We can't keep people on the screwdriving stations in our housing lines, so I want an enclosed in-line cell that takes a pallet, drives the screws and passes it on. Our own automation team will build 40 a year for the group's plants. Plant fitters will look after them, not a service contract, so any motor, gear or belt must be replaceable on site from catalogue stock. Aim for €45,000 a cell in parts and hours. We're a welding and machine-building shop, with no money for moulds or dies at this volume.

It stands in a 1,100 mm bay between two stations, whose transfer belts and guard tunnels reach in to meet it. Pallets are 320 mm along the line and 480 across, with their undersides 775 to 780 mm off the floor. The supply line runs left to right, centred 360 mm behind the line's front; the return line is 620 mm further back at the same level. Keep everything within 2.9 m front to back, under 800 kg for our truck, and under a 2.4 m door. There's a 230 V, 16 A single-phase socket, of which you can have 2.5 kW, and 6 bar air. The hall reaches 30 °C.

The housing is plastic, 150 x 110 x 60 mm, with four M4 x 12 cap screws in 4.5 mm holes, 62 and 42 mm either side of its centre. They go in at 3 Nm, but rate the driver for 6. I want a finished housing every 18 seconds. Some coming variants have screws up to 10 degrees off upright, and later tools will be heavier, so whatever carries the driver should be rated for 7 kg. The fixture has to take 120 N downwards. Stops and door guarding must reach performance level d to ISO 13849-1.

The designer's answer:

## What the bay and the screws ask for

The lines' positions are fixed, so the free choices are what carries the driver, where it stands, and how screws reach it. The loads are small: 120 N on the fixture, 6 Nm of reaction and 7 kg at the tool mount. Reach and space are harder.

## Carrying the driver over two fixed lines

| Choice | Taken | Rejected, and why |
|---|---|---|
| Motion | six-axis arm | three-axis gantry: cheaper, but cannot tilt 10° |
| Source of the arm | our castings, catalogue drives | complete bought arm: less work for us, but its joints are normally serviced by its maker |
| Mounting | hung from the roof | on the deck: no place for its foot within reach |
| Screw supply | bowl, blown through a hose | picked from a presenter: about 2 s more per screw |
| Controls | rolling frame behind | on the roof: upright, 2,095 + 385 = 2,480 mm, over the door; laid flat, the cabinets open upward at 2.26 m |

The conveyors leave 120 mm between their rails, and the arm's foot is 190 mm square. Behind the return line the foot fits, but its axis would be at least 789 mm from the farthest tool position. The arm reaches 50 + 330 + 337 = 717 mm.

Hung 950 mm behind the front, the arm works at up to 624 mm from shoulder to wrist, out of 667 mm. Tilting the tool 10° about the farthest screw raises that to about 633 mm.

## A frame stiff enough to hang an arm from

The frame is welded mainly from 80 x 80 x 3 tube. It has about 26 m of main members; a 5 mm wall would add 4.5 kg/m, or 117 kg, and take an estimated 700 kg past the truck's limit.

Two 120 mm high roof beams, 260 mm apart, carry the arm. At an estimated 220 Nm peak, each sees 220 / 0.26 = 846 N. Over their 840 mm span, the beams alone let the nose move about 0.2 mm; 80 mm high beams would give 0.5 mm. Welding distorts the frame, so the beam pads are faced in one plane afterwards.

## Joints that a plant fitter can open

Each axis has a servo motor with brake and a strain wave reducer. J1 to J5 add a toothed belt; J6 is direct. The belted motors sit on slotted plates, so a fitter can tension or change a belt. J2, J3 and J5 are forks with a second bearing opposite the reducer. That bearing slides on its trunnion against a wave spring, so it does not fight the reducer's own.

| Axis | Needed | Rated |
|---|---|---|
| J1 | no weight; at full reach 7 kg x (0.947 m)² = 6.3 kg m², plus about 3 for the links | 69 Nm, so about 7 rad/s² |
| J2 | load 0.23 m past the wrist: 7 kg x 9.81 x 0.897 m = 62 Nm, plus about 49 for the links | 140 Nm |
| J3 | 7 kg x 9.81 x 0.567 m = 39 Nm, plus about 11 for the links | 69 Nm |
| J4, J5 | 7 kg up to 0.23 m off the axis | 16.6 Nm |
| J6 | 6 Nm driver reaction | 9.4 Nm |

J1 and J4 have no second bearing, so they take hat-type reducers with larger crossed rollers. J1's allows 258 Nm of tilt against the estimated 220. J2 turns at 380°/s through 100:1, which is 6,330 rpm at the reducer's input, so that unit runs in oil.

## Pressing the screw without overloading the wrist

The driver rides on a size 15 ball rail, pushed by a 16 mm cylinder. At 6 bar the cylinder gives 121 N, and the slide weighs about 18 N. The bit is 180 mm from the wrist's axis, so J5 would see 25 Nm; the tool's own weight cannot relieve enough of that. A separate regulator at 3.5 bar gives 70 N, and (70 + 18) x 0.18 = 15.8 Nm, inside 16.6 even without that relief.

Seating a screw takes 93.3 mm of the 100 mm stroke, so the cylinder is still pressing at the end. Two sprung, hardened jaws stop the blown screw and hold it on the bit's axis.

## Stopping and locating the pallet

Twin 25 mm belts leave the middle open for a lift. A gate stops the pallet, and a pre-stop holds the next one 10 mm behind. The lift raises the pallet 2.5 mm off the belts onto four pads, a round pin and a diamond pin. The guides beside the belts alone would leave it 2 mm of play across the line.

The 50 mm cylinder gives 1,963 mm² x 0.6 MPa = 1.18 kN, against about 200 N of load. Every screw lies inside the rectangle of pads, so driving cannot tip the pallet. Both conveyors share the same designs for rails, housings, pulleys and shafts, which helps the price.

## Materials and processes at 40 a year

| Pieces | Material | Process and what it asks |
|---|---|---|
| Frame | S235 tube | sawn, welded, powder coated; rivet nuts because 3 mm is thin to tap |
| Folded panels, doors | DC01, 1.5 mm | laser and brake; notched corners |
| Window | polycarbonate, 5 mm | routed; clamped, not drilled |
| Deck, pallet, lift plates | 6061-T6 | routed, anodised |
| Roof; nest | phenolic laminate; acetal | routed |
| Rear frame, rails, pods | 6063-T6 profile | sawn and drilled |
| Conveyor housings, tool plates | 6061-T6 | milled; corners take the cutter's radius |
| Six arm links | A356 | sand cast over cores, then machined; draft and at least 2 mm stock |
| Seven arm covers | PA12 | sintered; steel sleeves carry the screws' pull |
| Nose, feed branch, mouthpiece, jaws | 42CrMo4 | turned or milled; jaws hardened |

Milling the upper arm from solid would start with a 461 x 132 x 144 mm block, 24 kg, most of it chips. A casting needs only a pattern and core box. The long arm covers are split in two to fit the printer.

Drives, bearings, cylinders, the driver, feeder, controllers and safety devices are bought.

## Cables through turning joints

One harness plugs into the arm's base. The cables for the motors of J2 to J6 then run through the hollow joints and lie in loose coils that wind and unwind. Acetal sleeves keep the bundle off the fast shafts of J1 and J4. The driver's cable, air lines and screw hose hang from rings under the roof.

## Building it and getting back in

1. Weld, face and coat the frame; fit the deck.
2. Slide in the bench-built conveyors from the side, then fit the lift and feeder.
3. Bolt up the mount plate, arm and tool.
4. Fit panels, roof and doors; roll up the rear frame and connect it.

J1's motor and belt come out through a window in the mount plate, with the roof off. The other belts are under screwed covers or plates. Conveyor belts are joined in place.

## Check against the brief

| Target | Verdict |
|---|---|
| 1,100 mm bay | met: 1,087 mm with the castors swung fully out |
| 2.9 m deep; 2.4 m door | met: about 2.58 m; 2,095 mm |
| 800 kg | to be tested: estimate 700 kg |
| Pallets and lines | met: belts at 776.5 mm, centres at 360 and 980 mm |
| 18 s | to be tested at the arm's limited speed: four screws at about 2.5 s plus 3 s pallet change, 13 s |
| 3 Nm, rated 6 Nm | met: 6 Nm spindle, J6 holds 9.4 Nm; the 3 mm bit is meant for the M4's 3 Nm, and larger screws need their own |
| 7 kg | met at standstill within 0.23 m of J4 and J5, with the tool within 10° of upright: 7 x 9.81 x 0.23 = 15.8 of 16.6 Nm; peak tilt on J1 and J4 to be tested |
| 120 N on the fixture | met: 1.18 kN lift |
| 10° screws | reach met, 633 of 667 mm; access to be tested on each variant |
| Finding the 4.5 mm holes | missed in the worst case: 0.48 mm of play against 0.25 mm; the lift's bushes and the nest must change, as told below |
| 2.5 kW, 16 A | to be tested: estimates give 1.2 + 0.4 + 0.06 + 0.4 + 0.24 = 2.3 kW, too close to call; measure power and current over full cycles, and lower the arm's acceleration if either is over |
| 6 bar air | met: the lift needs about 200 N of its 1.18 kN, and the driver's slide runs at 3.5 bar |
| 30 °C hall | to be tested: a filter fan cools the drive cabinet; the control cabinet has none, so its temperature must be worked out from its devices' losses |
| Performance level d | to be tested: the stop inputs and contactors have two channels, and so has the self-monitoring valve that dumps the air; a single unmonitored one costs less, but reaches level c at most. Door interlock, safety relay and dump valve are bought to level e, each under 10⁻⁷ dangerous failures an hour, and for the air 3 x 10⁻⁷ is inside level d's 10⁻⁶. The arm's stop ends in the contactors and the spindle's in its controller's safe-off: interlock and relay leave each of these 8 x 10⁻⁷, still to be confirmed with suppliers. The doors' 500 N magnets need assessing, and the neighbours' tunnels must close the open sides between 578 and 1,078 mm |
| Replaceable on site | met for the motors of J1 to J5 and the arm's belts; to be confirmed with suppliers for J6, whose motor has its socket in its side and whose reducer carries the tool flange; to be tested for the J1 and J4 reducers, which lie behind the links they carry, for the J2, J3 and J5 reducers, whose output screws lie behind a bonded bearing that must come out first, for the conveyors' gearmotors, whose shafts run in pressed-in bearings, and for the conveyor belts, which are welded in place |
| No moulds or dies | to be confirmed: suppliers must hold the conveyor, wear-strip, window-strip and pod sections, or we redraw them to stock ones; the buyer must also say whether the castings' patterns and core boxes can be paid for |
| €45,000 | not costed; served by sand castings, printed covers, shared conveyor parts and plain tube; quotes and hours must be added up before release |

Hole finding is the tightest point. An M4 screw has 0.25 mm a side. Pins and nest use about 0.13 mm, play in the lift's bushes can tilt the work's top by another 0.25 mm, and the jaws' 4.2 mm bore adds 0.1 mm. The nest's offset should lean it the same way each time across the line, so teaching can absorb most of that, but not the tilt along the line. Without any tilt the rest still uses 0.23 mm, so better bushes alone are not enough. The lift needs longer or closer-fitting bushes, and the nest needs springs that push the housing against two of its walls, to take out its 0.1 mm of play. The sum must then be redone with the arm's repeatability.

Three other weaknesses stay open:

- The arm with its tool can reach past the side walls, the rear guard and the main door, so it depends on the controller's safe zones. These, the safely limited speed and the motors' encoders are rated to performance level d. The zones end short of walls, guard and door by at least the arm's overrun at that speed, which is still to be measured with full load.
- The driver's slide sinks when air is dumped; a soft start brings it home slowly, and the arm waits for its switch. Whether the sinking bit can hurt a hand must be assessed; if it can, the slide needs a rod lock, which isn't in the model yet.
- Building our own arm gives us its validation to do, before the first cell goes to a plant.

design.py (build123d, millimetres) builds the pieces and their assembly, and ends with product, the parts list, where each made piece names the folder of its shop programs. Part 1 of 7:

FILE: design.py
"""Enclosed in-line screwdriving cell: welded frame, two pallet conveyors, an inverted six-axis arm, a blow-fed driver and a rear control frame."""

import functools
import math
from bisect import bisect
from collections import defaultdict, namedtuple
from contextlib import contextmanager
from itertools import accumulate

from build123d import *


# ---------------------------------------------------------------- sizes: frame and guarding
WIDTH, DEPTH = 1000, 1600
TUBE, WALL, TUBE_R = 80, 3, 4.5
SMALL_TUBE = 40
SIDE = WIDTH / 2
INSIDE = SIDE - TUBE
POST_X, POST_Y = SIDE - TUBE / 2, (TUBE / 2, DEPTH - TUBE / 2)
SPAN_X, SPAN_Y = WIDTH - 2 * TUBE, DEPTH - 2 * TUBE
UNDER, FRAME_TOP = 80, 2085
SILL, EAVE = UNDER + TUBE, FRAME_TOP - TUBE
MID_RAIL = 1078
MID_TOP = MID_RAIL + TUBE
WAIST, DEEP_TUBE = 788, 100
WAIST_TOP = WAIST + DEEP_TUBE
REAR_RAIL, REAR_RAIL_H = 862, 50
MULLION_X = -180
UPRIGHT_Y = (280, 1055)
BEARER_Y, DECK_SCREW_X = (420, 860, 1300), 300
FOOT_PLATE_T = 16
FOOT_D, FOOT_STEM = 80, 16
ROOF_T, ROOF_SCREW_Y = 10, (-600, 0, 600)
ROOF_HEAD, ROOF_SEAT = (13.6, 3.3), (16, 3.5)  # ISO 7380-2 heads, whose flange spares the laminate, sunk flush
DECK_W, DECK_L, DECK_T = 920, 1430, 20
DECK_TOP = SILL + DECK_T
SHEET, BEND_R, FLANGE, FLANGE_SCREW = 1.5, 1.5, 32, 20
PANEL_T, PANEL_GAP, PANEL_SINK = 2, 2, 1
RIVET_HEAD = 1  # panels between posts sit on the heads of rivet nuts, clear of the welds; their flanges spring to suit
PANEL_H = EAVE - MID_TOP
TAB_W, TAB_T, TAB_REACH = 40, 8, 18
PANEL_SCREW_PITCH, PANEL_SCREW_RISE, DOME = 570, 270, (24, 10)
PANEL_SCREWS = [(u * PANEL_SCREW_PITCH, v * (PANEL_H / 2 - TAB_REACH), 90 - 90 * v) for u in (-1, 0, 1) for v in (-1, 1)]
PANEL_SCREWS += [(u * (SPAN_Y / 2 - TAB_REACH), v * PANEL_SCREW_RISE, -90 * u) for u in (-1, 1) for v in (-1, 1)]
# Folded panels: lower edge, upper edge, heights of the screws in the side flanges
HEADER = (1837, EAVE, (1880, 1962))
FRONT_PANEL = (SILL, WAIST, (274, 674))
SKIRT = (SILL, 578, (239, 499))
REAR_PANEL = (SILL, 762, (261, 661))
ENTRY_STRIP = (REAR_PANEL[1], REAR_RAIL, (812,))
FRONT_PANEL_W = INSIDE + MULLION_X - SMALL_TUBE / 2
SHELF = 45
DOOR_GAP, DOOR_DEPTH, HINGE_W, DOOR_OPENS = 3, 25, 13, 110
MAIN_DOOR = (-INSIDE + DOOR_GAP, INSIDE - HINGE_W, WAIST_TOP + DOOR_GAP, HEADER[0] - DOOR_GAP)
LOWER_DOOR = (MULLION_X + SMALL_TUBE / 2 + DOOR_GAP, INSIDE - HINGE_W, SILL + DOOR_GAP, WAIST - 5)
HINGE_X, HINGE_Y, HINGE_SCREW_Y, HINGE_SCREW_END = INSIDE - HINGE_W / 2, -3, 42, 70
HINGE_LIP, HINGE_STOP_R = (170, 205), 8
WINDOW_W, WINDOW_H, WINDOW_R, WINDOW_Z = 632, 728, 25, 1372
PANE_T, PANE_LAP = 5, 14
STRIP_L, STRIP_W, STRIP_T, STUD_PITCH, STUD_OUT = 600, 28, 3, 460, 6
HANDLE_W, HANDLE_H, HANDLE_RIM, HANDLE_IN = 40, 96, 5, 23
HANDLE_Z = (1368, 467)
LATCH, LATCH_Z, LATCH_PITCH = (24, 26, 90), (1600, 620), 40
KEEPER, ARMATURE_T, ARMATURE_SCREW = (18, 70, 4), 8, (11, 25)
LATCH_FACE = DOOR_DEPTH + 2 + ARMATURE_T
LATCH_Y = LATCH_FACE + 17
POD_L, POD_CAP_T, POD_WALL = 145, 3, 3
POD_D, POD_H, POD_NOSE, POD_TOP, POD_Z = 80, 82, 36, 47, 786
POD_PORTS = [(-9, 9), (-71, 9), (-9, 73)]
POD_X = SIDE - POD_L / 2
POD_BUTTONS = {-1: (-32.5, 32.5), 1: (-47.5, 0, 47.5)}
STOP_TRAVEL, HANDLE_SCREW = 4, 18
POD_BUTTON = (-(POD_D + POD_TOP) / 2, (POD_H + POD_NOSE) / 2)
POD_SLOPE = Vector(0, POD_NOSE - POD_H, POD_D - POD_TOP).normalized()
POD_CABLE = (45, 30)
BUTTON_HOLE = 22.3  # IEC 60947-5-1

# ---------------------------------------------------------------- sizes: slotted profile, rear guard and rear frame
PROFILE, SLOT_W, SLOT_DEPTH, PORT_D = 45, 10, 11.5, 6.8
HALF = PROFILE / 2
GUARD_GAP, SHIM_T = 4, 3  # the rear guard stands clear of the welds, and shims take up the frame's tolerance
GUARD_Y, GUARD_Z = DEPTH - TUBE + 5 + HALF, REAR_RAIL + REAR_RAIL_H + GUARD_GAP
GUARD_X, GUARD_TOP = INSIDE - RIVET_HEAD - SHIM_T, EAVE - GUARD_GAP
GUARD_RAIL_Z = (GUARD_Z + HALF, GUARD_Z + 3 * HALF, GUARD_TOP - HALF)
GUARD_FIX_Z, GUARD_PANEL_Z = (1200, 1750), [(GUARD_Z + GUARD_TOP) / 2 + v * 380 for v in (-1, 0, 1)]
RACK_L, RACK_LOW, RACK_POST = 800, 150, 800
RACK_X = SIDE - HALF
RACK_POST_Z = RACK_LOW + PROFILE
RACK_HIGH = RACK_POST_Z + RACK_POST
RACK_POST_Y = (HALF, 597.5, RACK_L - HALF)
RACK_CROSS_Y = {False: (67.5, 400), True: (67.5, 552.5, 732.5)}
RACK_MID_Z, RACK_FIX_Z, RING_Z = 670, (300, 900), (590, 965)
CASTOR_H, CASTOR_WHEEL, CASTOR_TRAIL, DIAL_D, DIAL_Z = 100, 52, 40, 58, (50, 58)
CABINET_W, CABINET_H, CABINET_D, CABINET_Z = 830, 385, 168, (392.5, 792.5)
CABINET_SCREW = (400, 120)
HANGER_W, HANGER_T, HANGER_SCREW_Z = 120, 3, (330, 855)
CABINET_Y = DEPTH + RACK_POST_Y[1] + HALF + HANGER_T
BACK_W, BACK_H, BACK_T, BACK_LIFT, BACK_SCREW, BACK_HOLE = 760, 330, 3, 12, (360, 145), 7
DIN_L, DIN_V, DIN_SCREW = 740, 70, 360
BOARD_W, BOARD_H, BOARD_T, BOARD_AT, BOARD_SCREW, BOARD_LIFT = 100, 60, 1.6, (230, -85), (45, 25), 8
AMPLIFIER_AT, AMPLIFIER_SCREW = (195, -60), (140, 50)
CABINET_GLAND = (0, 20)
EARTH_AT, DOOR_EARTH_AT, MAINS_AT = (-330, -110), (-380, -40), (-150, -75)
EARTH_BOSS = (20, 14)
FRAME_EARTH = (110, DEPTH, REAR_RAIL + REAR_RAIL_H / 2)
CORD_D, CORD_HOLE = 10, 34  # the hole in the back plate gives room for the gland's nut
FAN_AT, OUTLET_AT, FAN_HOLE, FAN_DEPTH = (-230, -100), (300, 110), 92, 43
SELECTOR_AT, PENDANT_SOCKET_AT, PENDANT_AT, PENDANT, PENDANT_SCREW = (-120, 130), (-60, 130), (110, 20), (180, 240, 40), 50
LOOP_Z, HOSE_RINGS, LOOM_RING = 1930, [(-150, 110), (150, 110)], (-340, 560)
TEE_NUT = (10, 22, 1.5)  # barrel, flange and its thickness
PLUG_AT, PLUG_D, COUPLING_AT, COUPLING_D = (150, 1950), 52, (-100, 1900), 20
ENTRY_W, ENTRY_H, ENTRY_D, ENTRY_HOLE, ENTRY_SCREW = 150, 90, 76, 64, 55
SERVICE_Y, SERVICE_W, SERVICE_T = 1260, 270, 3
SERVICE_SCREWS = [(SERVICE_Y + u, z) for u in (-120, 120) for z in (MID_RAIL + TUBE / 2, EAVE + TUBE / 2)]
CONTROLLER_AT, REGULATOR_AT, TRUNK_AT = (1290, 1640), (1165, 1320), (1295, 1340)
CONTROLLER_SCREW, REGULATOR_SCREW, TRUNK_SCREW = (70, 147), 32, 120
DUMP_PORT = (66, 60)  # outlet of the dump valve, forward of the regulator's middle and below it

# ---------------------------------------------------------------- sizes: conveyors, lift and pallet
LINE_Y, RETURN_Y = 360, 980
TRACK, RAIL_L, RAIL_Z, RAIL_H = 455, 800, 685, 87
RAIL_PORTS = (42, 67)
STRIP_RISE, GUIDE_RISE, GUIDE_IN = 3, 13, 13.5
PULLEY_D, PULLEY_W, PULLEY_X = 70, 26, 457
PULLEY_Z = RAIL_Z + RAIL_H + STRIP_RISE - PULLEY_D / 2
BELT_W, BELT_T = 25, 1.5
BELT_TOP = PULLEY_Z + PULLEY_D / 2 + BELT_T
BELT_FEED = math.radians(PULLEY_D / 2 + BELT_T)  # mm of belt for one degree of the pulley
HOUSING_L, HOUSING_TOP, HOUSING_BACK, HOUSING_GAP, DRIVE_HOUSING_W = 95, 34, 20, 28, 90
HOUSING_X = RAIL_L / 2 - PULLEY_X
HOUSING_LOW = RAIL_Z - PULLEY_Z
END_COVER_T, END_COVER_Z = 2, (HOUSING_LOW + HOUSING_TOP) / 2
# Screws of the end covers, as y and z about the pulley; an idler's are two, one in each cheek, since its fork is open in the middle
END_SCREWS = {DRIVE_HOUSING_W: [(22, HOUSING_LOW + 8), (22, 0)], PROFILE: [(u * (PROFILE + HOUSING_GAP) / 4, HOUSING_LOW + 10) for u in (-1, 1)]}
SHAFT_D, JOURNAL_AT, FLAT = 20, 27, 1
SHAFT_BEARING = (15, 35, 14)  # 2202: self-aligning by 1.5 degrees, so the two housings need not be in line
GEARBOX_L, COLLAR_AT = 100, 109
TORQUE_ARM, TORQUE_EYE, GEARBOX_GAP = 46, 26, 2  # the gearmotor rides on the shaft, clear of the housing, and one rubber bush takes its torque
TORQUE_BUSH = (10, 18, 16)  # across its steel sleeve, across its rubber, and the sleeve's length
TIE_H, TIE_L = 60, TRACK - PROFILE
IDLER_TIE_X, DRIVE_TIE_X = -RAIL_L / 2 - HOUSING_BACK / 2, 372.5
LEG_FOOT, LEG_FOOT_SCREW = (100, 15), 36
LEG_L, LEG_PITCH, DRIVE_LEG = RAIL_Z - DECK_TOP - LEG_FOOT[1], 172.5, (-47, 29.5)
LIFT_LEG_Y, LIFT_BASE, LIFT_PLATE = 120, (160, 290, 20), (240, 260, 15)
LIFT_STROKE, LIFT_RISE = 25, 2.5  # the pallet is raised by the last 2.5 of the stroke
LIFT_GUIDE_X, LIFT_GUIDE_D, LIFT_GUIDE_L, LIFT_BUSH_D, LIFT_SCREW = 55, 16, 90, 22, 25
PAD_H, PIN_D, PIN_H, PIN_LAND = 5, 16, 13, 3.5  # DIN 6321
PAD_AT, PIN_AT = (100, 110), (60, 95)
LIFT_TOP = BELT_TOP + LIFT_RISE - LIFT_STROKE - PAD_H
PALLET, PALLET_BUSH_D = (320, 480, 12), 22
NEST, NEST_SCREW, WORK, NEST_DEPTH = (200, 150, 20), (88, 40), (150, 110, 60), 8
NEST_DOWELS, NEST_PLAY = [(u * NEST_SCREW[0], u * 25) for u in (-1, 1)], 0.1
WORK_SCREW = (62, 42)
PAWL_D, PAWL_Y, GATE_STROKE, GATE_SCREW = 10, -25, 10, 20
GATE_X = [u * (PALLET[0] + PAWL_D) / 2 for u in (-1, 1)]  # the pre-stop keeps the next pallet 10 behind the one at the station
PALLET_X = GATE_X[0] - GATE_X[1]
SENSOR_AT, SENSOR_DROP = (-PAWL_D / 2 - 2, -54), 25  # on each gate; it sees only the last 2 of a pallet's way to the pawl
PALLET_NOTCH = (40, 135, 200)  # in the trailing edge: pawl and sensor find this gap between pallets that touch
FEEDER_AT, FEEDER_SCREW, BOWL_SEAT, VALVES_AT, VALVES_SCREW = (235, 260), 135, 182, (-280, 260), 70
SENSOR_BOX_AT, SENSOR_BOX_SCREW = (-80, 570), 55

# ---------------------------------------------------------------- sizes: arm, of the 7 kg and 717 mm class
ARM_Y, BEAM_PITCH, BEAM_H = 950, 260, 120  # the arm hangs from two roof beams
MOUNT, MOUNT_T, MOUNT_SCREW_X = 320, 25, 120
PAD_W, PAD_T, PAD_STOCK = 60, 15, 1  # both pads are faced in one plane after welding
WASHER = (10.5, 20, 2)  # ISO 7089 M10
MOUNT_WINDOW = (-50, 50, -60, 95)
ARM_Z = FRAME_TOP - BEAM_H - PAD_T - MOUNT_T
SHOULDER_UP, SHOULDER_OUT, UPPER_ARM, ELBOW_OFFSET, FOREARM, WRIST = 330, 50, 330, 35, 335, 80
FLANGE_AT = (-210, 540, 1055)
STOCK, ALLOWANCE, PRINT = 2, 5, 25  # of the castings: least and most machining stock, length of a core print
FOOT, FOOT_T, FOOT_BOLT, FOOT_DOWEL = 190, 14, 80, (0, 82)
BASE_X, BASE_W, BASE_R, BASE_H, BASE_WALL = (-130, 68), 130, 25, 144, 6
BASE_SCREWS = [(x, y) for x in (-112, 50) for y in (-48, 48)]
BASE_DOWELS = [(x, 57) for x in (38, -100)]
SOCKET_Z, SOCKET, SOCKET_WINDOW, SOCKET_SCREW, HOOD_L = 55, (43, 93), (35, 60), (16, 41.5), 100  # heavy-duty connector of size 10B
J1_PLATE_T, J1_MOTOR_X, J1_OUT = 32, -70, 200
TABLE_D, TABLE_TOP, TABLE_SPIGOT, SHOULDER_FOOT_T = 144, 214, 60, 12
TABLE_SCREWS = [(63 * math.cos(math.radians(a)), 63 * math.sin(math.radians(a))) for a in (65, 115, 155, 205, 245, 295)]
TABLE_DOWEL = (-63, 0)
STOP_CIRCLE, STOP_ANGLE, STOP_PIN_D, STOP_PIN_L, STOP_OUT = 120, 135, 8.03, 32, 17  # two hardened pins, pressed into 8 H7, meet at 172.4 degrees either way, past the range of J1; its zero is taken from them
# A 4 mm pin passes both holes when the axis stands at zero: in the inner link and in the cheek, about the axis
ZERO_PIN, ZERO_J2, ZERO_J3, ZERO_J5 = 4, ((-50, -15), (-50, -15)), ((25, -45), (45, 25)), ((35, 13), (35, 13))
J2_AT = (SHOULDER_UP - TABLE_TOP, SHOULDER_OUT)
# A forked joint, measured from its middle plane: face of the inner link, face of the reducer's output, seat of the output screws, gap of the fork, seat of the reducer, joint of the cover
Fork = namedtuple("Fork", "face out inner gap seat rim pad bearing pilot flange flange_t circle screw bore")
ARM_FORK = Fork(50, 48, 38, 53, 63, 72, 78, (50, 65, 7), 68, 92, 6, 80, 5, 40)
WRIST_FORK = Fork(32, 30.5, 24.5, 34, 42, 48, 52, (30, 42, 7), 44, 62, 4, 53, 4, 20)
J2_MOTOR, J3_MOTOR, J4_MOTOR_Y, J5_MOTOR_X = (112, -10), (178, -10), 5, -103.5
BOND_GAP = 0.03  # a support bearing slides into its link and is bonded there, so that no press loads the reducer behind it
WAVE_SPRING = (3.6, 1.5)  # wider than its journal, and its fitted height
ARM_COVER_SPLIT, COVER_WALL, COVER_SEAT = 165, 2.5, 4
LIMITER_D, LIMITER_FLANGE = 6, (7.5, 0.8)  # steel sleeves carry the pull of the covers' screws past the nylon
ARM_COVER_SCREWS = [(44, 50), (44, -51), (150, 40), (180, 40), (286, 49), (286, -50)]
FOREARM_COVER_X, FOREARM_COVER_SCREWS = -170, [(x, y) for x in (-140, -45) for y in (-31, 31)]
ELBOW_FACE, J4_PLATE_T, J4_OUT = 54, 28, 100
ELBOW_SCREWS, ELBOW_DOWELS = [(-67, -32), (-67, 32), (33, -17), (33, 17)], [(-74, 0), (35, 0)]
ELBOW_BACK, ELBOW_COVER_SCREWS = -42, [(-50, 0), (-22, -26.5), (-22, 26.5)]
NECK_D, NECK_X, NECK_T, THROAT_X = 88, -223, 12, -72
HUB_SPIGOT, HUB_SCREWS, HUB_DOWEL, ACCESS_D = 42, [(u, v) for u in (-21, 21) for v in (-21, 21)], (0, 34), 11
WRIST_FACE, J6_PLATE_T, WRIST_D = 47, 8, 64
J6_PILOT, J6_PILOT_L = 58, 2.8
# Skins, as rows of x along the link, y from and to, z from and to along its pitch axis, and fullness
SHOULDER_ROWS = [(8, -57, 57, -57, 57, 2), (24, -38, 52, -48, 48, 2.6), (48, -9, 64, -47, 47, 3.4), (78, -3, 90, -47, 47, 4), (105, -5, 104, -47, 47, 4.5), (171, -5, 105, -47, 47, 4.5)]
UPPER_ARM_ROWS = [(-66, -66, 66, -102, 102, 6), (14, -66, 65, -102, 102, 6), (120, -62, 51, -102, 102, 6), (210, -62, 50, -102, 102, 6), (316, -65, 64, -102, 102, 6), (395, -65, 65, -102, 102, 6)]
ELBOW_ROWS = [(-58, -66, 38, -42, 42, 3), (-15, -77, 43, -47, 47, 3.4), (25, -82, 44, -48, 48, 3.5), (58, -82, 44, -48, 48, 3.5)]
FOREARM_ROWS = [(-235, -44, 44, -44, 44, 2), (-210, -44, 44, -45, 45, 2), (-175, -43, 43, -58, 58, 2.8), (-130, -42, 42, -71, 71, 4), (-70, -42, 42, -72, 72, 4.5), (-14, -46, 46, -72, 72, 4.5), (47, -47, 47, -72, 72, 4.5)]
WRIST_ROWS = [(-46, -28, 28, -28, 28, 2.5), (-15, -32, 32, -30, 30, 3), (12, -33, 33, -31, 31, 2.8), (34, -32, 32, -32, 32, 2), (55, -32, 32, -32, 32, 2)]
# Strain wave reducers with a crossed roller bearing; lengths count back from the output face
Reducer = namedtuple("Reducer", "out_d nose_d flange_d rear_d nose flange seat length circle screw count out_circle out_screw out_count out_t shaft_d bore shaft spline_d bolt")
SIZE_25 = Reducer(60, 86, 107, 86, 3, 15, 24, 33, 96, 5, 8, 46, 6, 8, 14, 32, 24, 47, 60, 18)
SIZE_17 = Reducer(42, 56, 74, 56, 2.5, 11.5, 18, 24, 65, 4, 6, 30, 4, 6, 11, 20, 14, 35, 42, 14)
SIZE_14 = Reducer(40, 44, 58, 36, 3, 8, 25, 28, 51.5, 3, 4, 31.5, 5, 4, 12, 14, 8, 27, 40, 32)  # its output is the ISO 9409-1-31.5-4-M5 flange
# J1 and J4 have no second bearing, and take the hat type, whose ring lies outside the gear: it bears 258 and 124 Nm of tilt, against peaks of 220 and 93
HAT_25 = Reducer(85, 94, 110, 86, 3, 8, 24, 33, 102, 4, 12, 75, 5, 8, 17, 32, 24, 47, 60, 25)
HAT_17 = Reducer(60, 67, 80, 56, 2.5, 6, 18, 24, 74, 3, 12, 52, 4, 8, 12, 20, 14, 35, 42, 18)
# Servo motors with brake and encoder
Frame = namedtuple("Frame", "size flange_t pilot circle screw count shaft_d shaft brake encoder plug plate slots")
FRAME_60 = Frame(60, 7, 50, 70, 5, 4, 14, 30, 28, 20, (12, 15, 22, 16), (58, 84, 6), tuple((x, y) for x in (-15, 15) for y in (-36.5, 36.5)))
FRAME_40 = Frame(40, 5.5, 30, 46, 4, 2, 8, 25, 23, 15, (7, 11, 15, 10), (40, 64, 5), ((0, -26.5), (0, 26.5)))
STATOR = {600: (FRAME_60, 92), 400: (FRAME_60, 72), 100: (FRAME_40, 52), 80: (FRAME_40, 45)}
MOTOR_SOCKET, J6_PLUG = (12, 4), (14, 16)  # diameter and length
PLUG_END_ROOM = 0.5  # a plug seats on its shoulder, with its nose clear of the socket's floor
# Timing pulleys: teeth, pitch, width, bore, set screw, thickness of the flanges that keep the belt on
Pulley = namedtuple("Pulley", "teeth pitch width bore screw flange")
INPUT_25, MOTOR_32, MOTOR_22 = Pulley(32, 5, 12, 32, 4, 0), Pulley(32, 5, 12, 14, 4, 1), Pulley(22, 5, 12, 14, 4, 1)
INPUT_17, MOTOR_26 = Pulley(36, 3, 10, 20, 3, 0), Pulley(26, 3, 10, 8, 3, 0.5)
SHAFT_FLAT = 0.5
SLEEVE_RIM, SLEEVE_T = 8, 1.5  # of the sleeves that keep the harness off the hollow shafts
THICK, THIN = 6.5, 5  # the cables of J1 to J3 and of J4 to J6
BUNDLE, LOOM_D = {HAT_25: 18.5, HAT_17: 11.5}, 11  # across the harness where it passes these, and where three thin cables run together
LOOM_CLIPS, LOOM_Y, LOOM_Z, CLIP_ARM = {62: BUNDLE[HAT_25], 235: LOOM_D}, 18, -85, 17  # under the cable covers, by their x
FLOOR_GROMMET, FLOOR_T, FOREARM_PLUG = (-137, -10), 5, (18, 10, 38)

# ---------------------------------------------------------------- sizes: screwdriving tool, from the middle of the flange face
TOOL_W, TOOL_T, TOOL_BACK, TOOL_H, BIT_Y = 55, 20, -80, 335, -180
TOOL_FACE = TOOL_BACK - TOOL_T
ADAPTER_SCREW_X, HOLDER_SCREW, BRACKET_SCREW_X = 19, (7.5, 6), 8
HOLDER_DOWEL_Z, ADAPTER_DOWEL_Z, GUIDE_SEAT = -4, -14, 1.5  # dowels, and grooves for rail and runner, aim the spindle at the nose
HOLDER_W, HOLDER_Z = 28, (-10, 13)
GUIDE_W, GUIDE_Z, GUIDE_PITCH, GUIDE_COUNT, GUIDE_END = 15, 18, 60, 5, 15  # size 15 ball rail
RUNNER_Z, RUNNER_H, RUNNER_SCREW = 225, 28, 13
CARRIAGE_W, CARRIAGE_Z, CARRIAGE_T, SHELF_T = 45, (182, 280), 12, 20
RAIL_BACK = TOOL_FACE + GUIDE_SEAT
RUNNER_W, CARRIAGE_BACK = 34, RAIL_BACK - RUNNER_H
RUNNER_ROOM = 0.5  # the runner's reference side is pushed against one shoulder of the carriage, and the other stands clear
RAM_Y, BRACKET_T, BIT_STROKE = -135, 16, 100
SPINDLE_D, SPINDLE_L, SPINDLE_PILOT, SPINDLE_SCREW, SPINDLE_COLLAR, GRIP_Z, PLUG_L = 42, 225, 22, 12, 20, (133, 181), 115
CHUCK_L, CHUCK_DEPTH, BIT_GROOVE, BIT_BUSH = 20, 22, 9.5, (6.1, 10, 20)  # ISO 1173 E 6.3; the bush guides the 6 mm shank
NOSE_D, NOSE_SHANK, NOSE_BORE, NOSE_END, NOSE_SPIGOT = 24, 18, 8, -92, 14
BRANCH_Z, BRANCH_ANGLE, BRANCH_D, BRANCH_FROM, BRANCH_TO = -72, 35, 16, 14.5, 104
BRANCH_NECK, FEED_HOSE = (11, 19), 12  # the neck goes deep enough to leave no gap in the screw's way
MOUTH, MOUTH_GROOVE, MOUTH_FLOOR = (22, 24, 45.7), 10.1, 5
# Jaws for cap screws M4 x 12, as y and z from the mouthpiece's top
JAW_W, JAW_PIN, JAW_PARTING, JAW_LEG, JAW_BACK, JAW_OPENS = 10, (9, -30), 1.2, 6, 13, 7.2
JAW_TAIL, JAW_HEAD, JAW_END, JAW_BORE = (7, -14), -46, -56, 4.2
JAW_SPRING_AT, JAW_SPRING = (4.5, -18), {"wire": 0.7, "outer": 5, "active_coils": 4, "free_length": 9, "fitted_length": 7}
JAW_TIP, BIT_TIP = NOSE_END + JAW_END, -55
STAND_OFF, BIT_IN_HEAD = 2, 1.7  # the nose over the work, with the screw's tip already in its hole, and the bit's tip over the work when the screw is home
BIT_DRIVES = round(BIT_TIP - JAW_TIP + STAND_OFF - BIT_IN_HEAD, 1)  # less than the stroke, so the ram still presses

PITCH = {3: 0.5, 4: 0.7, 5: 0.8, 6: 1, 8: 1.25, 10: 1.5, 12: 1.75, 16: 2}
CLEAR = {3: 3.4, 4: 4.5, 5: 5.5, 6: 6.6, 8: 9, 10: 11, 12: 13}
HEAD_ROOM = {3: 6.5, 4: 8, 5: 10, 6: 11, 8: 14, 10: 18}
LEAD_IN = 0.5
DOWEL_IN = 8
DOWEL_SLOT = (0.06, 2)  # room across and along the slot that takes the second dowel of a pair
SQUEEZE = 0.3  # of a rubber grommet in its hole, a side
LOCK_WASHER = (11, 0.8)  # across and thick, on the M6 screws that clamp only sheet
RIVET_NUT = {5: (7, 11), 6: (9, 13)}  # hole and length; the first 4 of the length have no thread
LOOSE = {5: 6.5, 6: 7.5, 10: 12}  # holes that meet two members of the welded frame

STEEL, SHEET_STEEL, TURNING_STEEL, TOUGH_STEEL = "mild steel S235", "steel DC01", "free-cutting steel 11SMnPb30", "alloy steel 42CrMo4"
ALUMINIUM, EXTRUDED, CAST = "aluminium 6061-T6", "aluminium 6063-T6", "aluminium A356"
GREY, BLACK, DARK, PALE, YELLOW = "#8f918a paint", "#262626 paint", "#454543 paint", "#a9aba5 paint", "#d8c81e paint"
PROFILE_GREY, BLUE_GREY, RED = "#a9aba1 aluminium", "#7d7d96 aluminium", "#b83430 aluminium"


# ================================================================ features
WAYS = {sign + axis: Vector(*(value * (axis == a) for a in "XYZ")) for sign, value in (("+", 1), ("-", -1)) for axis in "XYZ"}
FOUR = [(u, v) for u in (-1, 1) for v in (-1, 1)]
CUT = Mode.SUBTRACT
OPEN_PIECES = [[]]


def piece(make):
    """Builds a piece once, and keeps the list of its features with it as .features."""

    @functools.cache
    @functools.wraps(make)
    def once(*sizes):
        OPEN_PIECES.append([])
        shape = make(*sizes)
        shape.features = OPEN_PIECES.pop()
        return shape

    return once


def note(kind, **sizes):
    OPEN_PIECES[-1].append(dict(kind=kind, **sizes))


def toward(way):
    return WAYS[way] if isinstance(way, str) else Vector(way).normalized()


def signed(sign, axis):
    return "+-"[sign < 0] + axis


def facing(way, at=(0, 0, 0)):
    """The plane at a point whose normal is that way; its x lies along X where it can, else along Y."""
    normal = toward(way)
    across = Vector(0, 1, 0) if abs(normal.X) > 0.5 else Vector(1, 0, 0)
    return Plane(origin=at, x_dir=across - normal * across.dot(normal), z_dir=normal)


def circle_of(diameter, count, start=None):
    """Points on a bolt circle, half a pitch off the x axis unless start is given."""
    start = 180 / count if start is None else start
    return [(diameter / 2 * math.cos(a := math.radians(start + 360 * k / count)), diameter / 2 * math.sin(a)) for k in range(count)]


def block(x0, x1, y0, y1, z0, z1, r=0, along="Z", mode=Mode.ADD):
    """A box between these planes, its edges along one axis rounded."""
    low, high = Vector(min(x0, x1), min(y0, y1), min(z0, z1)), Vector(max(x0, x1), max(y0, y1), max(z0, z1))
    plane = facing("+" + along, (low + high) / 2)
    w, h, length = (abs((high - low).dot(d)) for d in (plane.x_dir, plane.y_dir, plane.z_dir))
    with BuildSketch(plane.offset(-length / 2)) as outline:
        if not r:
            Rectangle(w, h)
        elif 2 * r < min(w, h):
            RectangleRounded(w, h, r)
        else:
            SlotOverall(max(w, h), min(w, h), rotation=90 * (h > w))
    extrude(outline.sketch, length, mode=mode)
    return dict(low=tuple(low), high=tuple(high), r=r)


def prism(corners, plane, length, r=0, taper=0, mode=Mode.ADD):
    with BuildSketch(plane) as outline:
        Polygon(*corners, align=None)
        if r:
            fillet(outline.vertices(), r)
    extrude(outline.sketch, length, dir=plane.z_dir, taper=taper, mode=mode)


def rod(at, way, d, length, mode=Mode.ADD):
    with Locations(facing(way, at)):
        Cylinder(d / 2, length, align=(Align.CENTER, Align.CENTER, Align.MIN), mode=mode)


def spun(profile):
    """The solid that a profile of (radius, z) gives about Z."""
    corners = [p for p, q in zip(profile, [*profile[1:], profile[0]]) if p != q]
    return Solid.revolve(Face(Wire.make_polygon([(r, 0, z) for r, z in corners])), 360, Axis.Z)


def revolved(profile, at=(0, 0, 0), way="+Z", mode=Mode.ADD):
    add(spun(profile).moved(facing(way, at).location), mode=mode)


def stepped(steps, start, chamfer):
    """The contour of diameters that each run to a z, from start on; a positive chamfer breaks a shaft's corners, a negative one a bore's."""
    contour, sign, size = [], math.copysign(1, chamfer), abs(chamfer)
    for k, (d, end) in enumerate(steps):
        first = k == 0 or sign * (d - steps[k - 1][0]) > 4 * size
        last = k == len(steps) - 1 or sign * (d - steps[k + 1][0]) > 4 * size
        contour += [(d / 2 - chamfer, start), (d / 2, start + size)] if first and d else [(d / 2, start)]
        contour += [(d / 2, end - size), (d / 2 - chamfer, end)] if last and d else [(d / 2, end)]
        start = end
    return contour


def turned(start, outside, inside=(), chamfer=LEAD_IN):
    """A turned body along Z from start on: outside and inside list (diameter, z where it ends); all corners are chamfered."""
    outer = stepped(outside, start, chamfer)
    inner = stepped(inside or [(0, outside[-1][1])], start, -chamfer)
    revolved(outer + inner[::-1])
    note("turned", outer=outer, inner=inner)


def billet(x0, x1, y0, y1, z0, z1, r=0, along="Z"):
    note("billet", along=along, **block(x0, x1, y0, y1, z0, z1, r, along))


def pocket(way, x0, x1, y0, y1, z0, z1, r=0):
    """A pocket, step, slot or window that is cut from that side."""
    note("pocket", way=way, **block(x0, x1, y0, y1, z0, z1, r, way[1], CUT))


def sink(kind, points, way, profile, **sizes):
    tool = spun(profile)
    add([tool.moved(facing(way, p).location) for p in points], mode=CUT)
    note(kind, points=[tuple(Vector(p)) for p in points], way=tuple(toward(way)), **sizes)


def bore(points, way, d, depth, fit=False, through=False, above=0):
    """Round seats with flat floors, from a face that looks that way; above clears what stands over the face. A fit has a lead-in."""
    mouth = [(d / 2 + LEAD_IN, 0), (d / 2, -LEAD_IN)] if fit else [(d / 2, above)]
    sink("bore", points, way, [(0, mouth[0][1]), *mouth, (d / 2, -depth), (0, -depth)], d=d, depth=depth, fit=fit, through=through, above=above)


def drill(points, way, d, depth, through=True, ream=False):
    """Drilled holes; a blind one ends in the drill's point, and a reamed one has a lead-in."""
    mouth = [(d / 2 + LEAD_IN, 0), (d / 2, -LEAD_IN)] if ream else [(d / 2, 0)]
    sink("ream" if ream else "drill", points, way, [(0, 0), *mouth, (d / 2, -depth), (0, -depth - 0.3 * d * (not through))], d=d, depth=depth, through=through)


def tap(points, way, d, depth, through=False, pitch=None):
    """Tapped holes at the major diameter; a blind one is drilled three pitches deeper."""
    pitch = pitch or PITCH[d]
    core, floor = round(d - pitch + 0.01, 1), depth + 3 * pitch
    end = [(0, -depth)] if through else [(core / 2, -depth), (core / 2, -floor), (0, -floor - 0.3 * core)]
    sink("tap", points, way, [(0, 0), (d / 2, 0), (d / 2, -depth), *end], d=d, depth=depth, through=through, pitch=pitch, core=core)


def nut_holes(points, way, d, wall=WALL, head=False):
    """Holes for rivet nuts, in a wall too thin to tap."""
    drill(points, way, RIVET_NUT[d][0], wall)
    OPEN_PIECES[-1][-1]["nut"] = f"Flat-head rivet nut M{d}" if head else f"Rivet nut M{d}"


def counterbore(points, way, screw, depth, head):
    """Clearance holes for cap screws whose heads sink by head."""
    drill(points, way, CLEAR[screw], depth)
    bore(points, way, HEAD_ROOM[screw], head)


def countersink(points, way, d):
    sink("countersink", points, way, [(0, 0), (d / 2, 0), (0, -d / 2)], d=d)


def dowel_holes(points, way, d):
    """Blind reamed holes for dowels that reach DOWEL_IN into them."""
    drill(points, way, d, DOWEL_IN + 1, through=False, ream=True)


def dowel_slot(point, way, along, d, depth=DOWEL_IN + 1):
    """A slot that points at the other dowel's round hole: it clocks the piece, and leaves their distance free."""
    half = Vector([0 if axis == way[1] else (d + DOWEL_SLOT[axis == along]) / 2 for axis in "XYZ"])
    corners = zip(Vector(point) - half, Vector(point) + half - toward(way) * depth)
    pocket(way, *[end for pair in corners for end in sorted(pair)], (d + DOWEL_SLOT[0]) / 2)


def stud(at, way, d, length, pitch=None):
    rod(at, way, d, length)
    note("stud", points=[tuple(Vector(at))], way=tuple(-toward(way)), d=d, depth=length, pitch=pitch or PITCH[d])


def tube(axis, w, h, start, end):
    """Steel box section along an axis; w lies along the next axis."""
    plane = {"X": Plane.YZ, "Y": Plane.ZX, "Z": Plane.XY}[axis]
    with BuildSketch(plane.offset(start)) as section:
        RectangleRounded(w, h, TUBE_R)
        RectangleRounded(w - 2 * WALL, h - 2 * WALL, TUBE_R - WALL, mode=CUT)
    extrude(section.sketch, end - start)
    note("sawn", axis=axis, start=start, end=end, section=dict(type="box", w=w, h=h, wall=WALL, r=TUBE_R))


def extrusion(axis, outline, voids, ports, start, end):
    """An extruded section along an axis: an outline, its voids and its round screw ports (u, v, diameter)."""
    plane = {"X": Plane.YZ, "Y": Plane.ZX, "Z": Plane.XY}[axis]
    with BuildSketch(plane.offset(start)) as section:
        Polygon(*outline, align=None)
        for void in voids:
            Polygon(*void, align=None, mode=CUT)
        for u, v, d in ports:
            with Locations((u, v)):
                Circle(d / 2, mode=CUT)
    extrude(section.sketch, end - start, dir=plane.z_dir)
    rounds = [[(u + a, v + b) for a, b in circle_of(d, 24)] for u, v, d in ports]
    note("sawn", axis=axis, start=start, end=end, section=dict(type="polygon", outline=outline, holes=[*voids, *rounds]))


def t_slot(u, v, du, dv):
    """The corners of a slot 10 whose mouth lies at u, v in a side that runs along du, dv, anticlockwise round the section."""
    half = [(SLOT_W / 2, 0), (SLOT_W / 2, 4), (10, 4), (10, 7.5), (7, SLOT_DEPTH)]
    return [(u + a * du - deep * dv, v + a * dv + deep * du) for a, deep in [(-a, d) for a, d in half] + half[::-1]]


def oblong(u0, u1, v0, v1):
    return [(u0, v0), (u1, v0), (u1, v1), (u0, v1)]


def profile(axis, start, end, h=PROFILE, closed=None):
    """Slotted aluminium profile, 45 by h; closed is the way (dv, -du) that the side without a slot faces."""
    outline = []
    for du, dv in ((1, 0), (0, 1), (-1, 0), (0, -1)):
        u, v = dv * HALF, -du * h / 2
        outline += [(u - du * HALF + du * 1.5, v - dv * h / 2 + dv * 1.5), *([] if (dv, -du) == closed else t_slot(u, v, du, dv)), (u + du * HALF - du * 1.5, v + dv * h / 2 - dv * 1.5)]
    voids = [oblong(*sorted((a * 12.5, a * (HALF - 2.5))), *sorted((b * 12.5, b * (h / 2 - 2.5)))) for a, b in FOUR]
    extrusion(axis, outline, voids, [(0, 0, PORT_D)], start, end)


def slot_screw(points, way, screw, across=PROFILE, sizes=CLEAR):
    """Holes across a profile for cap screws whose heads pass the lips and bear on the slot's floor."""
    drill(points, way, sizes[screw], across)
    drill(points, way, HEAD_ROOM[8], 6, through=False)


def tap_core(points, way, d):
    """Holes tapped across the core of a profile, from the floor of one slot to the other."""
    tap([Vector(p) - toward(way) * SLOT_DEPTH for p in points], way, d, PROFILE - 2 * SLOT_DEPTH, through=True)


def tap_ends(axis, start, end, d=8):
    for level, sign in ((start, -1), (end, 1)):
        tap([WAYS["+" + axis] * level], signed(sign, axis), d, 3 * d)


def blank(w, h, t, r=2):
    """A flat blank about the origin, on z = 0."""
    note("blank", t=t, **block(-w / 2, w / 2, -h / 2, h / 2, 0, t, r))


def tray(w, h, depth):
    """A sheet whose face lies on z = 0, with four flanges folded down and the corners notched."""
    outer = BEND_R + SHEET
    block(-w / 2 + outer, w / 2 - outer, -h / 2 + outer, h / 2 - outer, -SHEET, 0)
    for turn, reach, length in ((0, w / 2, h), (90, h / 2, w), (180, w / 2, h), (270, h / 2, w)):
        with BuildSketch(Plane.XZ.rotated((0, 0, turn))) as flange:
            with Locations((reach - outer, -outer)):
                Circle(outer)
                Circle(BEND_R, mode=CUT)
                Rectangle(outer, outer, align=Align.MIN, mode=Mode.INTERSECT)
            with Locations((reach, -outer)):
                Rectangle(SHEET, depth - outer, align=Align.MAX)
        extrude(flange.sketch, length / 2 - outer, both=True)
    note("tray", w=w, h=h, depth=depth)


def rib(x, y0, y1, z0, z1, n, mid, slope, side):
    """The outline across X at x: y0 to y1 wide at height mid, z0 to z1 high. n: 2 an ellipse, 3 full, 6 nearly square; (above, below) if they differ. Both halves lean in from mid by slope, the draft."""
    y, half, edges = (y0 + y1) / 2, (y1 - y0) / 2, []
    for high, power in zip((z1 - mid, z0 - mid), n if isinstance(n, tuple) else (n, n)):
        if abs(high) < 1e-6:
            edges.append(Edge.make_line((x, y1, mid), (x, y0, mid)))
            continue
        lean = min(slope * abs(high), 0.6 * half)
        turns = [k * math.pi / 400 for k in range(401)]
        rise = [abs(math.sin(t)) ** (2 / power) if 0 < k < 400 else 0 for k, t in enumerate(turns)]
        fine = [Vector(x, y + (half - lean * r) * math.copysign(abs(math.cos(t)) ** (2 / power), math.cos(t)), mid + high * r) for t, r in zip(turns, rise)]
        run = [0, *accumulate((b - a).length for a, b in zip(fine, fine[1:]))]
        spots = [(bisect(run, s := run[-1] * k / 12) - 1, s) for k in range(1, 12)]
        points = [fine[0], *(fine[i] + (fine[i + 1] - fine[i]) * ((s - run[i]) / (run[i + 1] - run[i])) for i, s in spots), fine[-1]]
        ways = [Vector(0, -lean, way * high).normalized() * (run[-1] / 12) for way in (1, -1)]
        edges.append(Edge.make_spline(points, ways, parameters=list(range(13)), scale=False))
    return Wire([edges[side < 0], Edge.make_line((x, y0, mid), (x, y1, mid))] if side else edges)


def rounded(s, depth, how):
    """Rows that close the end s over depth: a "dome", a barrel about "y" or "z" (which narrows at its tip, for draft), or "flat" with an edge of that radius."""
    x, y0, y1, z0, z1, n, mid = s
    y, out = (y0 + y1) / 2, []
    for f in (0.12, 0.2, 0.3, 0.4, 0.5, 0.6, 0.7, 0.8, 0.87, 0.93, 0.97, 0.99, 1):
        fy, fz = {"dome": (f, f), "y": (1, f), "z": (f, 1 - (1 - f) ** 4 * 1.3), "flat": (1, 1)}[how]
        edge = abs(depth) * (1 - f) * (how == "flat")
        out.append((x + depth * (1 - math.sqrt(1 - f * f)), y + (y0 - y) * fy + edge, y + (y1 - y) * fy - edge, mid + (z0 - mid) * fz + edge, mid + (z1 - mid) * fz - edge, n, mid))
    return out


def even(rows):
    """Rows at even steps, on curves that pass through the given ones and never overshoot them: a loft through uneven sections bulges."""
    flat = [(*r[:5], *(r[5] if isinstance(r[5], tuple) else (r[5], r[5])), r[6]) for r in rows]
    steps = [math.hypot(b[0] - a[0], max(abs(v - u) for u, v in zip(a[1:5], b[1:5]))) for a, b in zip(flat, flat[1:])]
    rates = [[(v - u) / h for u, v in zip(a, b)] for a, b, h in zip(flat, flat[1:], steps)]
    slopes = [rates[0], *([2 * p * q / (p + q) if p * q > 0 else 0 for p, q in zip(a, b)] for a, b in zip(rates, rates[1:])), rates[-1]]
    out, count = [], min(max(round(sum(steps) / 15), 20), 40)
    for i in range(count):
        s, k = i * sum(steps) / (count - 1), 0
        while k < len(steps) - 1 and s > steps[k]:
            s, k = s - steps[k], k + 1
        t, h = s / steps[k], steps[k]
        r = [(1 + 2 * t) * (1 - t) ** 2 * a + t * (1 - t) ** 2 * h * p + t * t * (3 - 2 * t) * b + t * t * (t - 1) * h * q for a, b, p, q in zip(flat[k], flat[k + 1], slopes[k], slopes[k + 1])]
        out.append((*r[:5], (r[5], r[6]), r[7]))
    return out


def laid(rows, wall, start, end, past):
    rows = [(*r[:5], r[5] if len(r) > 5 else 2.5, r[6] if len(r) > 6 else (r[3] + r[4]) / 2) for r in rows]
    if wall:
        slope = lambda k, i: (rows[min(k + 1, len(rows) - 1)][i] - rows[max(k - 1, 0)][i]) / (rows[min(k + 1, len(rows) - 1)][0] - rows[max(k - 1, 0)][0])
        rows = [(r[0], *(r[i] + wall * math.hypot(1, slope(k, i)) * (1 if i % 2 else -1) for i in range(1, 5)), *r[5:]) for k, r in enumerate(rows)]
    for way, how in ((1, start), (-1, end)):
        first, rest = (rows[0], rows[1:]) if way > 0 else (rows[-1], rows[-2::-1])
        first = (first[0] + way * (wall if how else -past * bool(wall)), *first[1:])
        rows = ((rounded(first, way * max(how[0] - wall, 1), how[1]) if how else [first]) + rest)[::way]
    return even(rows)


def lofted(rows, wall=0.0, start=None, end=None, side=0, past=1.0, draft=1.5, at=Plane.XY):
    """A smooth solid along X through rows (x, y0, y1, z0, z1, n, mid); n and mid may be left off; mid = z0 (a flat bottom) is for solid bodies with square or dome ends only.
    start, end: (depth, "dome", "y", "z" or "flat") closes that end inside the first or last x, round or with an edge radius, and the next row lies further in than depth; None cuts it square and leaves it open.
    With wall: the room inside, which runs past an open end. side: 1 or -1 gives only what lies above or below mid; a room then reaches 1 past it, so that a half shell is the one less the other. at: where X, Y and Z lie."""
    rows = [(*r[:6], r[6] - side * bool(wall)) for r in laid(rows, wall, start, end, past)]
    near = [(rows[max(k - 1, 0)], rows[min(k + 1, len(rows) - 1)]) for k in range(len(rows))]
    steep = [min(math.hypot(1, max(abs(b[1] - a[1]), abs(b[2] - a[2])) / (b[0] - a[0])), 4) for a, b in near]
    return Solid.make_loft([at * rib(*r, math.tan(math.radians(draft)) * s, side) for r, s in zip(rows, steep)])


# ================================================================ welded frame
def rack_screw_points(side):
    return [(side * (RACK_X - POST_X), TUBE / 2, z) for z in RACK_FIX_Z]


def hinge_screw_z(door):
    return [door[2] + HINGE_SCREW_END, (door[2] + door[3]) / 2, door[3] - HINGE_SCREW_END]


def pod_screw_x(side):
    return [side * POD_X + x for x in (POD_BUTTONS[side][0], POD_BUTTONS[side][-1])]


@piece
def make_post(side, rear):
    """A corner post about its own axis, z from the floor; side is -1 at the left."""
    inner, inward, along = -side * TUBE / 2, signed(-side, "X"), -1 if rear else 1
    with BuildPart() as post:
        tube("Z", TUBE, TUBE, UNDER + FOOT_PLATE_T, FRAME_TOP)
        nut_holes([(side * (TUBE / 2 - FLANGE_SCREW), along * TUBE / 2, z) for z in SKIRT[2]], signed(along, "Y"), 6, head=True)
        if rear:
            nut_holes([(inner, FLANGE_SCREW - TUBE / 2, z) for z in REAR_PANEL[2]] + [(inner, TUBE / 2 - FLANGE_SCREW, z) for z in ENTRY_STRIP[2]], inward, 6, head=True)
            nut_holes([(inner, GUARD_Y - POST_Y[1], z) for z in GUARD_FIX_Z], inward, 6, head=True)
            nut_holes(rack_screw_points(side), "+Y", 6)
        else:
            nut_holes([(inner, FLANGE_SCREW - TUBE / 2, z) for z in HEADER[2] + FRONT_PANEL[2] * (side < 0)], inward, 6, head=True)
            nut_holes([(x - side * POST_X, -TUBE / 2, POD_Z + POD_BUTTON[1]) for x in pod_screw_x(side) if abs(x) > INSIDE], "-Y", 5)
            if side > 0:
                nut_holes([(inner, HINGE_SCREW_Y - TUBE / 2, z) for door in (MAIN_DOOR, LOWER_DOOR) for z in hinge_screw_z(door)], inward, 5)
            else:
                nut_holes([(inner, LATCH_Y - TUBE / 2, LATCH_Z[0] + v * LATCH_PITCH / 2) for v in (-1, 1)], inward, 5)
    return post.part


@piece
def make_side_rail(level):
    """A rail along a side: 0 at the bottom, 1 in the middle, 2 at the top. Its +x face looks into the cell."""
    with BuildPart() as rail:
        tube("Y", TUBE, TUBE, -SPAN_Y / 2, SPAN_Y / 2)
        if level:
            nut_holes([(TUBE / 2, y - DEPTH / 2, 0) for y, _ in SERVICE_SCREWS[::2]], "+X", 6)
        if level == 2:
            nut_holes([(0, y, TUBE / 2) for y in ROOF_SCREW_Y], "+Z", 6)
    return rail.part


@piece
def make_cross_rail(height=TUBE):
    with BuildPart() as rail:
        tube("X", TUBE, height, -INSIDE, INSIDE)
    return rail.part


@piece
def make_earth_boss():
    """Welded to the frame, so that the earth meets bare steel: its face and thread are masked for the coat, and greased."""
    d, length = EARTH_BOSS
    with BuildPart() as earth:
        turned(0, [(d, length)])
        tap([(0, 0, length)], "+Z", 5, length, True)
    return earth.part


@piece
def make_bearer():
    with BuildPart() as bearer:
        tube("X", TUBE, TUBE, -INSIDE, INSIDE)
        nut_holes([(u * DECK_SCREW_X, 0, TUBE / 2) for u in (-1, 1)], "+Z", 6)
    return bearer.part


def pod_cable_at(side):
    return side * (POD_X - POD_CABLE[0]), POD_Z + POD_CABLE[1]


@piece
def make_waist_rail():
    middle = WAIST + DEEP_TUBE / 2
    with BuildPart() as rail:
        tube("X", TUBE, DEEP_TUBE, -INSIDE, INSIDE)
        for side in (-1, 1):
            nut_holes([(x, -TUBE / 2, POD_Z + POD_BUTTON[1] - middle) for x in pod_screw_x(side) if abs(x) < INSIDE], "-Y", 5)
            x, z = pod_cable_at(side)
            for face in (-1, 1):
                drill([(x, face * TUBE / 2, z - middle)], signed(face, "Y"), 14, WALL)
    return rail.part


@piece
def make_mullion():
    with BuildPart() as mullion:
        tube("Z", SMALL_TUBE, TUBE, SILL, WAIST)
        nut_holes([(-SMALL_TUBE / 2, FLANGE_SCREW - TUBE / 2, z) for z in FRONT_PANEL[2]], "-X", 6, head=True)
        nut_holes([(SMALL_TUBE / 2, LATCH_Y - TUBE / 2, LATCH_Z[1] + v * LATCH_PITCH / 2) for v in (-1, 1)], "+X", 5)
    return mullion.part


@piece
def make_upright():
    with BuildPart() as upright:
        tube("Z", SMALL_TUBE, TUBE, 0, PANEL_H)
    return upright.part


@piece
def make_inner_sill():
    with BuildPart() as sill:
        tube("Y", SMALL_TUBE, SMALL_TUBE, 0, UPRIGHT_Y[1] - UPRIGHT_Y[0] - TUBE)
    return sill.part


@piece
def make_foot_plate():
    with BuildPart() as plate:
        blank(TUBE, TUBE, FOOT_PLATE_T, TUBE_R)
        tap([(0, 0, FOOT_PLATE_T)], "+Z", FOOT_STEM, FOOT_PLATE_T, True)
    return plate.part


@piece
def make_beam_pad():
    """Its bare, faced underside lies PAD_STOCK over z = 0."""
    t = PAD_T + PAD_STOCK
    with BuildPart() as pad:
        blank(MOUNT, PAD_W, t)
        tap([(u * MOUNT_SCREW_X, 0, t) for u in (-1, 1)], "+Z", 10, t, True)
        face_off("-Z", -MOUNT / 2, MOUNT / 2, -PAD_W / 2, PAD_W / 2, 0, PAD_STOCK)
        dowel_holes([(0, 0, PAD_STOCK)], "-Z", 8)
    return pad.part


@piece
def make_tab():
    with BuildPart() as tab:
        blank(TAB_W, 2 * TAB_REACH, TAB_T)
        tap([(0, 0, TAB_T)], "+Z", 8, TAB_T, True)
    return tab.part


@piece
def make_levelling_foot():
    with BuildPart() as foot:
        revolved([(0, 0), (FOOT_D / 2, 0), (FOOT_D / 2, 5), (FOOT_D / 2 - 6, 10), (15, 16), (12, 22), (0, 22)])
        prism(circle_of(22, 6), Plane.XY.offset(22), 10)
        stud((0, 0, 32), "+Z", FOOT_STEM, 90)
    return foot.part

def leg_spots(centre):
    """Where the legs of the conveyor about that y stand; the front one is turned end for end and has a third leg at its idlers."""
    turn = -1 if centre == LINE_Y else 1
    spots = [(IDLER_TIE_X, v * LEG_PITCH) for v in ((-1, 0, 1) if turn < 0 else (-1, 1))]
    spots += [(PULLEY_X + DRIVE_LEG[0], v * (TRACK / 2 - DRIVE_LEG[1])) for v in (-1, 1)]
    return [(turn * x, centre + turn * y) for x, y in spots]


def leg_screws(spots, way):
    """The screws that hold these legs' base plates, which lie along that way."""
    return [(x + side * LEG_FOOT_SCREW * WAYS[way].X, y + side * LEG_FOOT_SCREW * WAYS[way].Y) for x, y in spots for side in (-1, 1)]


@piece
def make_leg_foot():
    """Along x, on z = 0; its slots let a leg be set to the line."""
    length, t = LEG_FOOT
    with BuildPart() as foot:
        block(-length / 2, length / 2, -HALF, HALF, 0, t, 4)
        counterbore([(0, 0, 0)], "-Z", 8, t, 8.5)
        for x, _ in leg_screws([(0, 0)], "+X"):
            block(x - 7, x + 7, -CLEAR[8] / 2, CLEAR[8] / 2, 0, t, CLEAR[8] / 2, mode=CUT)
    return foot.part


LIFT_LEGS = [(0, LINE_Y + v * LIFT_LEG_Y) for v in (-1, 1)]
DECK_SCREWS = [(u * DECK_SCREW_X, y) for y in BEARER_Y for u in (-1, 1)]
FEEDER_SCREWS = [(FEEDER_AT[0] + u, FEEDER_AT[1] + v) for u, v in circle_of(2 * FEEDER_SCREW, 3)]
VALVES_SCREWS = [(VALVES_AT[0] + u * VALVES_SCREW, VALVES_AT[1]) for u in (-1, 1)]
SENSOR_BOX_SCREWS = [(SENSOR_BOX_AT[0] + u * SENSOR_BOX_SCREW, SENSOR_BOX_AT[1]) for u in (-1, 1)]


@piece
def make_deck():
    top = lambda spots: [(x, y - DEPTH / 2, DECK_T) for x, y in spots]
    with BuildPart() as deck:
        billet(-DECK_W / 2, DECK_W / 2, -DECK_L / 2, DECK_L / 2, 0, DECK_T, 10)
        drill(top(DECK_SCREWS), "+Z", LOOSE[6], DECK_T)
        tap(top(leg_screws(leg_spots(LINE_Y) + leg_spots(RETURN_Y), "+Y") + leg_screws(LIFT_LEGS, "+X")), "+Z", 8, DECK_T, True)
        tap(top(FEEDER_SCREWS + VALVES_SCREWS + SENSOR_BOX_SCREWS), "+Z", 6, 12)
    return deck.part


# ================================================================ panels, doors and pods
@piece
def make_roof():
    with BuildPart() as roof:
        billet(-SIDE, SIDE, -DEPTH / 2, DEPTH / 2, 0, ROOF_T, TUBE_R)
        fixings = [(u * POST_X, y, ROOF_T) for u in (-1, 1) for y in ROOF_SCREW_Y]
        drill(fixings, "+Z", LOOSE[6], ROOF_T)
        bore(fixings, "+Z", *ROOF_SEAT)
        rings = [(x, y - DEPTH / 2, ROOF_T) for x, y in [*HOSE_RINGS, LOOM_RING]]
        drill(rings, "+Z", TEE_NUT[0], ROOF_T)
        bore(rings, "+Z", TEE_NUT[1] + 0.5, TEE_NUT[2])
    return roof.part


@piece
def make_side_panel():
    with BuildPart() as panel:
        blank(SPAN_Y - 2 * PANEL_GAP, PANEL_H - 2 * PANEL_GAP, PANEL_T)
        drill([(u, v, PANEL_T) for u, v, _ in PANEL_SCREWS], "+Z", 10, PANEL_T)
    return panel.part


def flange_screws(w, heights, side):
    """The inner mouths of the screw holes in one side flange of a folded panel."""
    return [(side * (w / 2 - RIVET_HEAD - SHEET), z - (heights[0] + heights[1]) / 2, -FLANGE_SCREW) for z in heights[2]]


def folded_panel(w, heights, depth=FLANGE):
    """A tray for an opening that is w wide."""
    tray(w - 2 * RIVET_HEAD, heights[1] - heights[0] - 2 * RIVET_HEAD, depth)
    for side in (-1, 1):
        drill(flange_screws(w, heights, side), signed(-side, "X"), 7, SHEET)


@piece
def make_header():
    with BuildPart() as header:
        folded_panel(SPAN_X, HEADER)
    return header.part


@piece
def make_front_panel():
    with BuildPart() as panel:
        folded_panel(FRONT_PANEL_W, FRONT_PANEL)
    return panel.part


@piece
def make_skirt():
    with BuildPart() as skirt:
        folded_panel(SPAN_Y, SKIRT)
    return skirt.part


@piece
def make_rear_panel():
    with BuildPart() as panel:
        folded_panel(SPAN_X, REAR_PANEL, SHELF)
    return panel.part
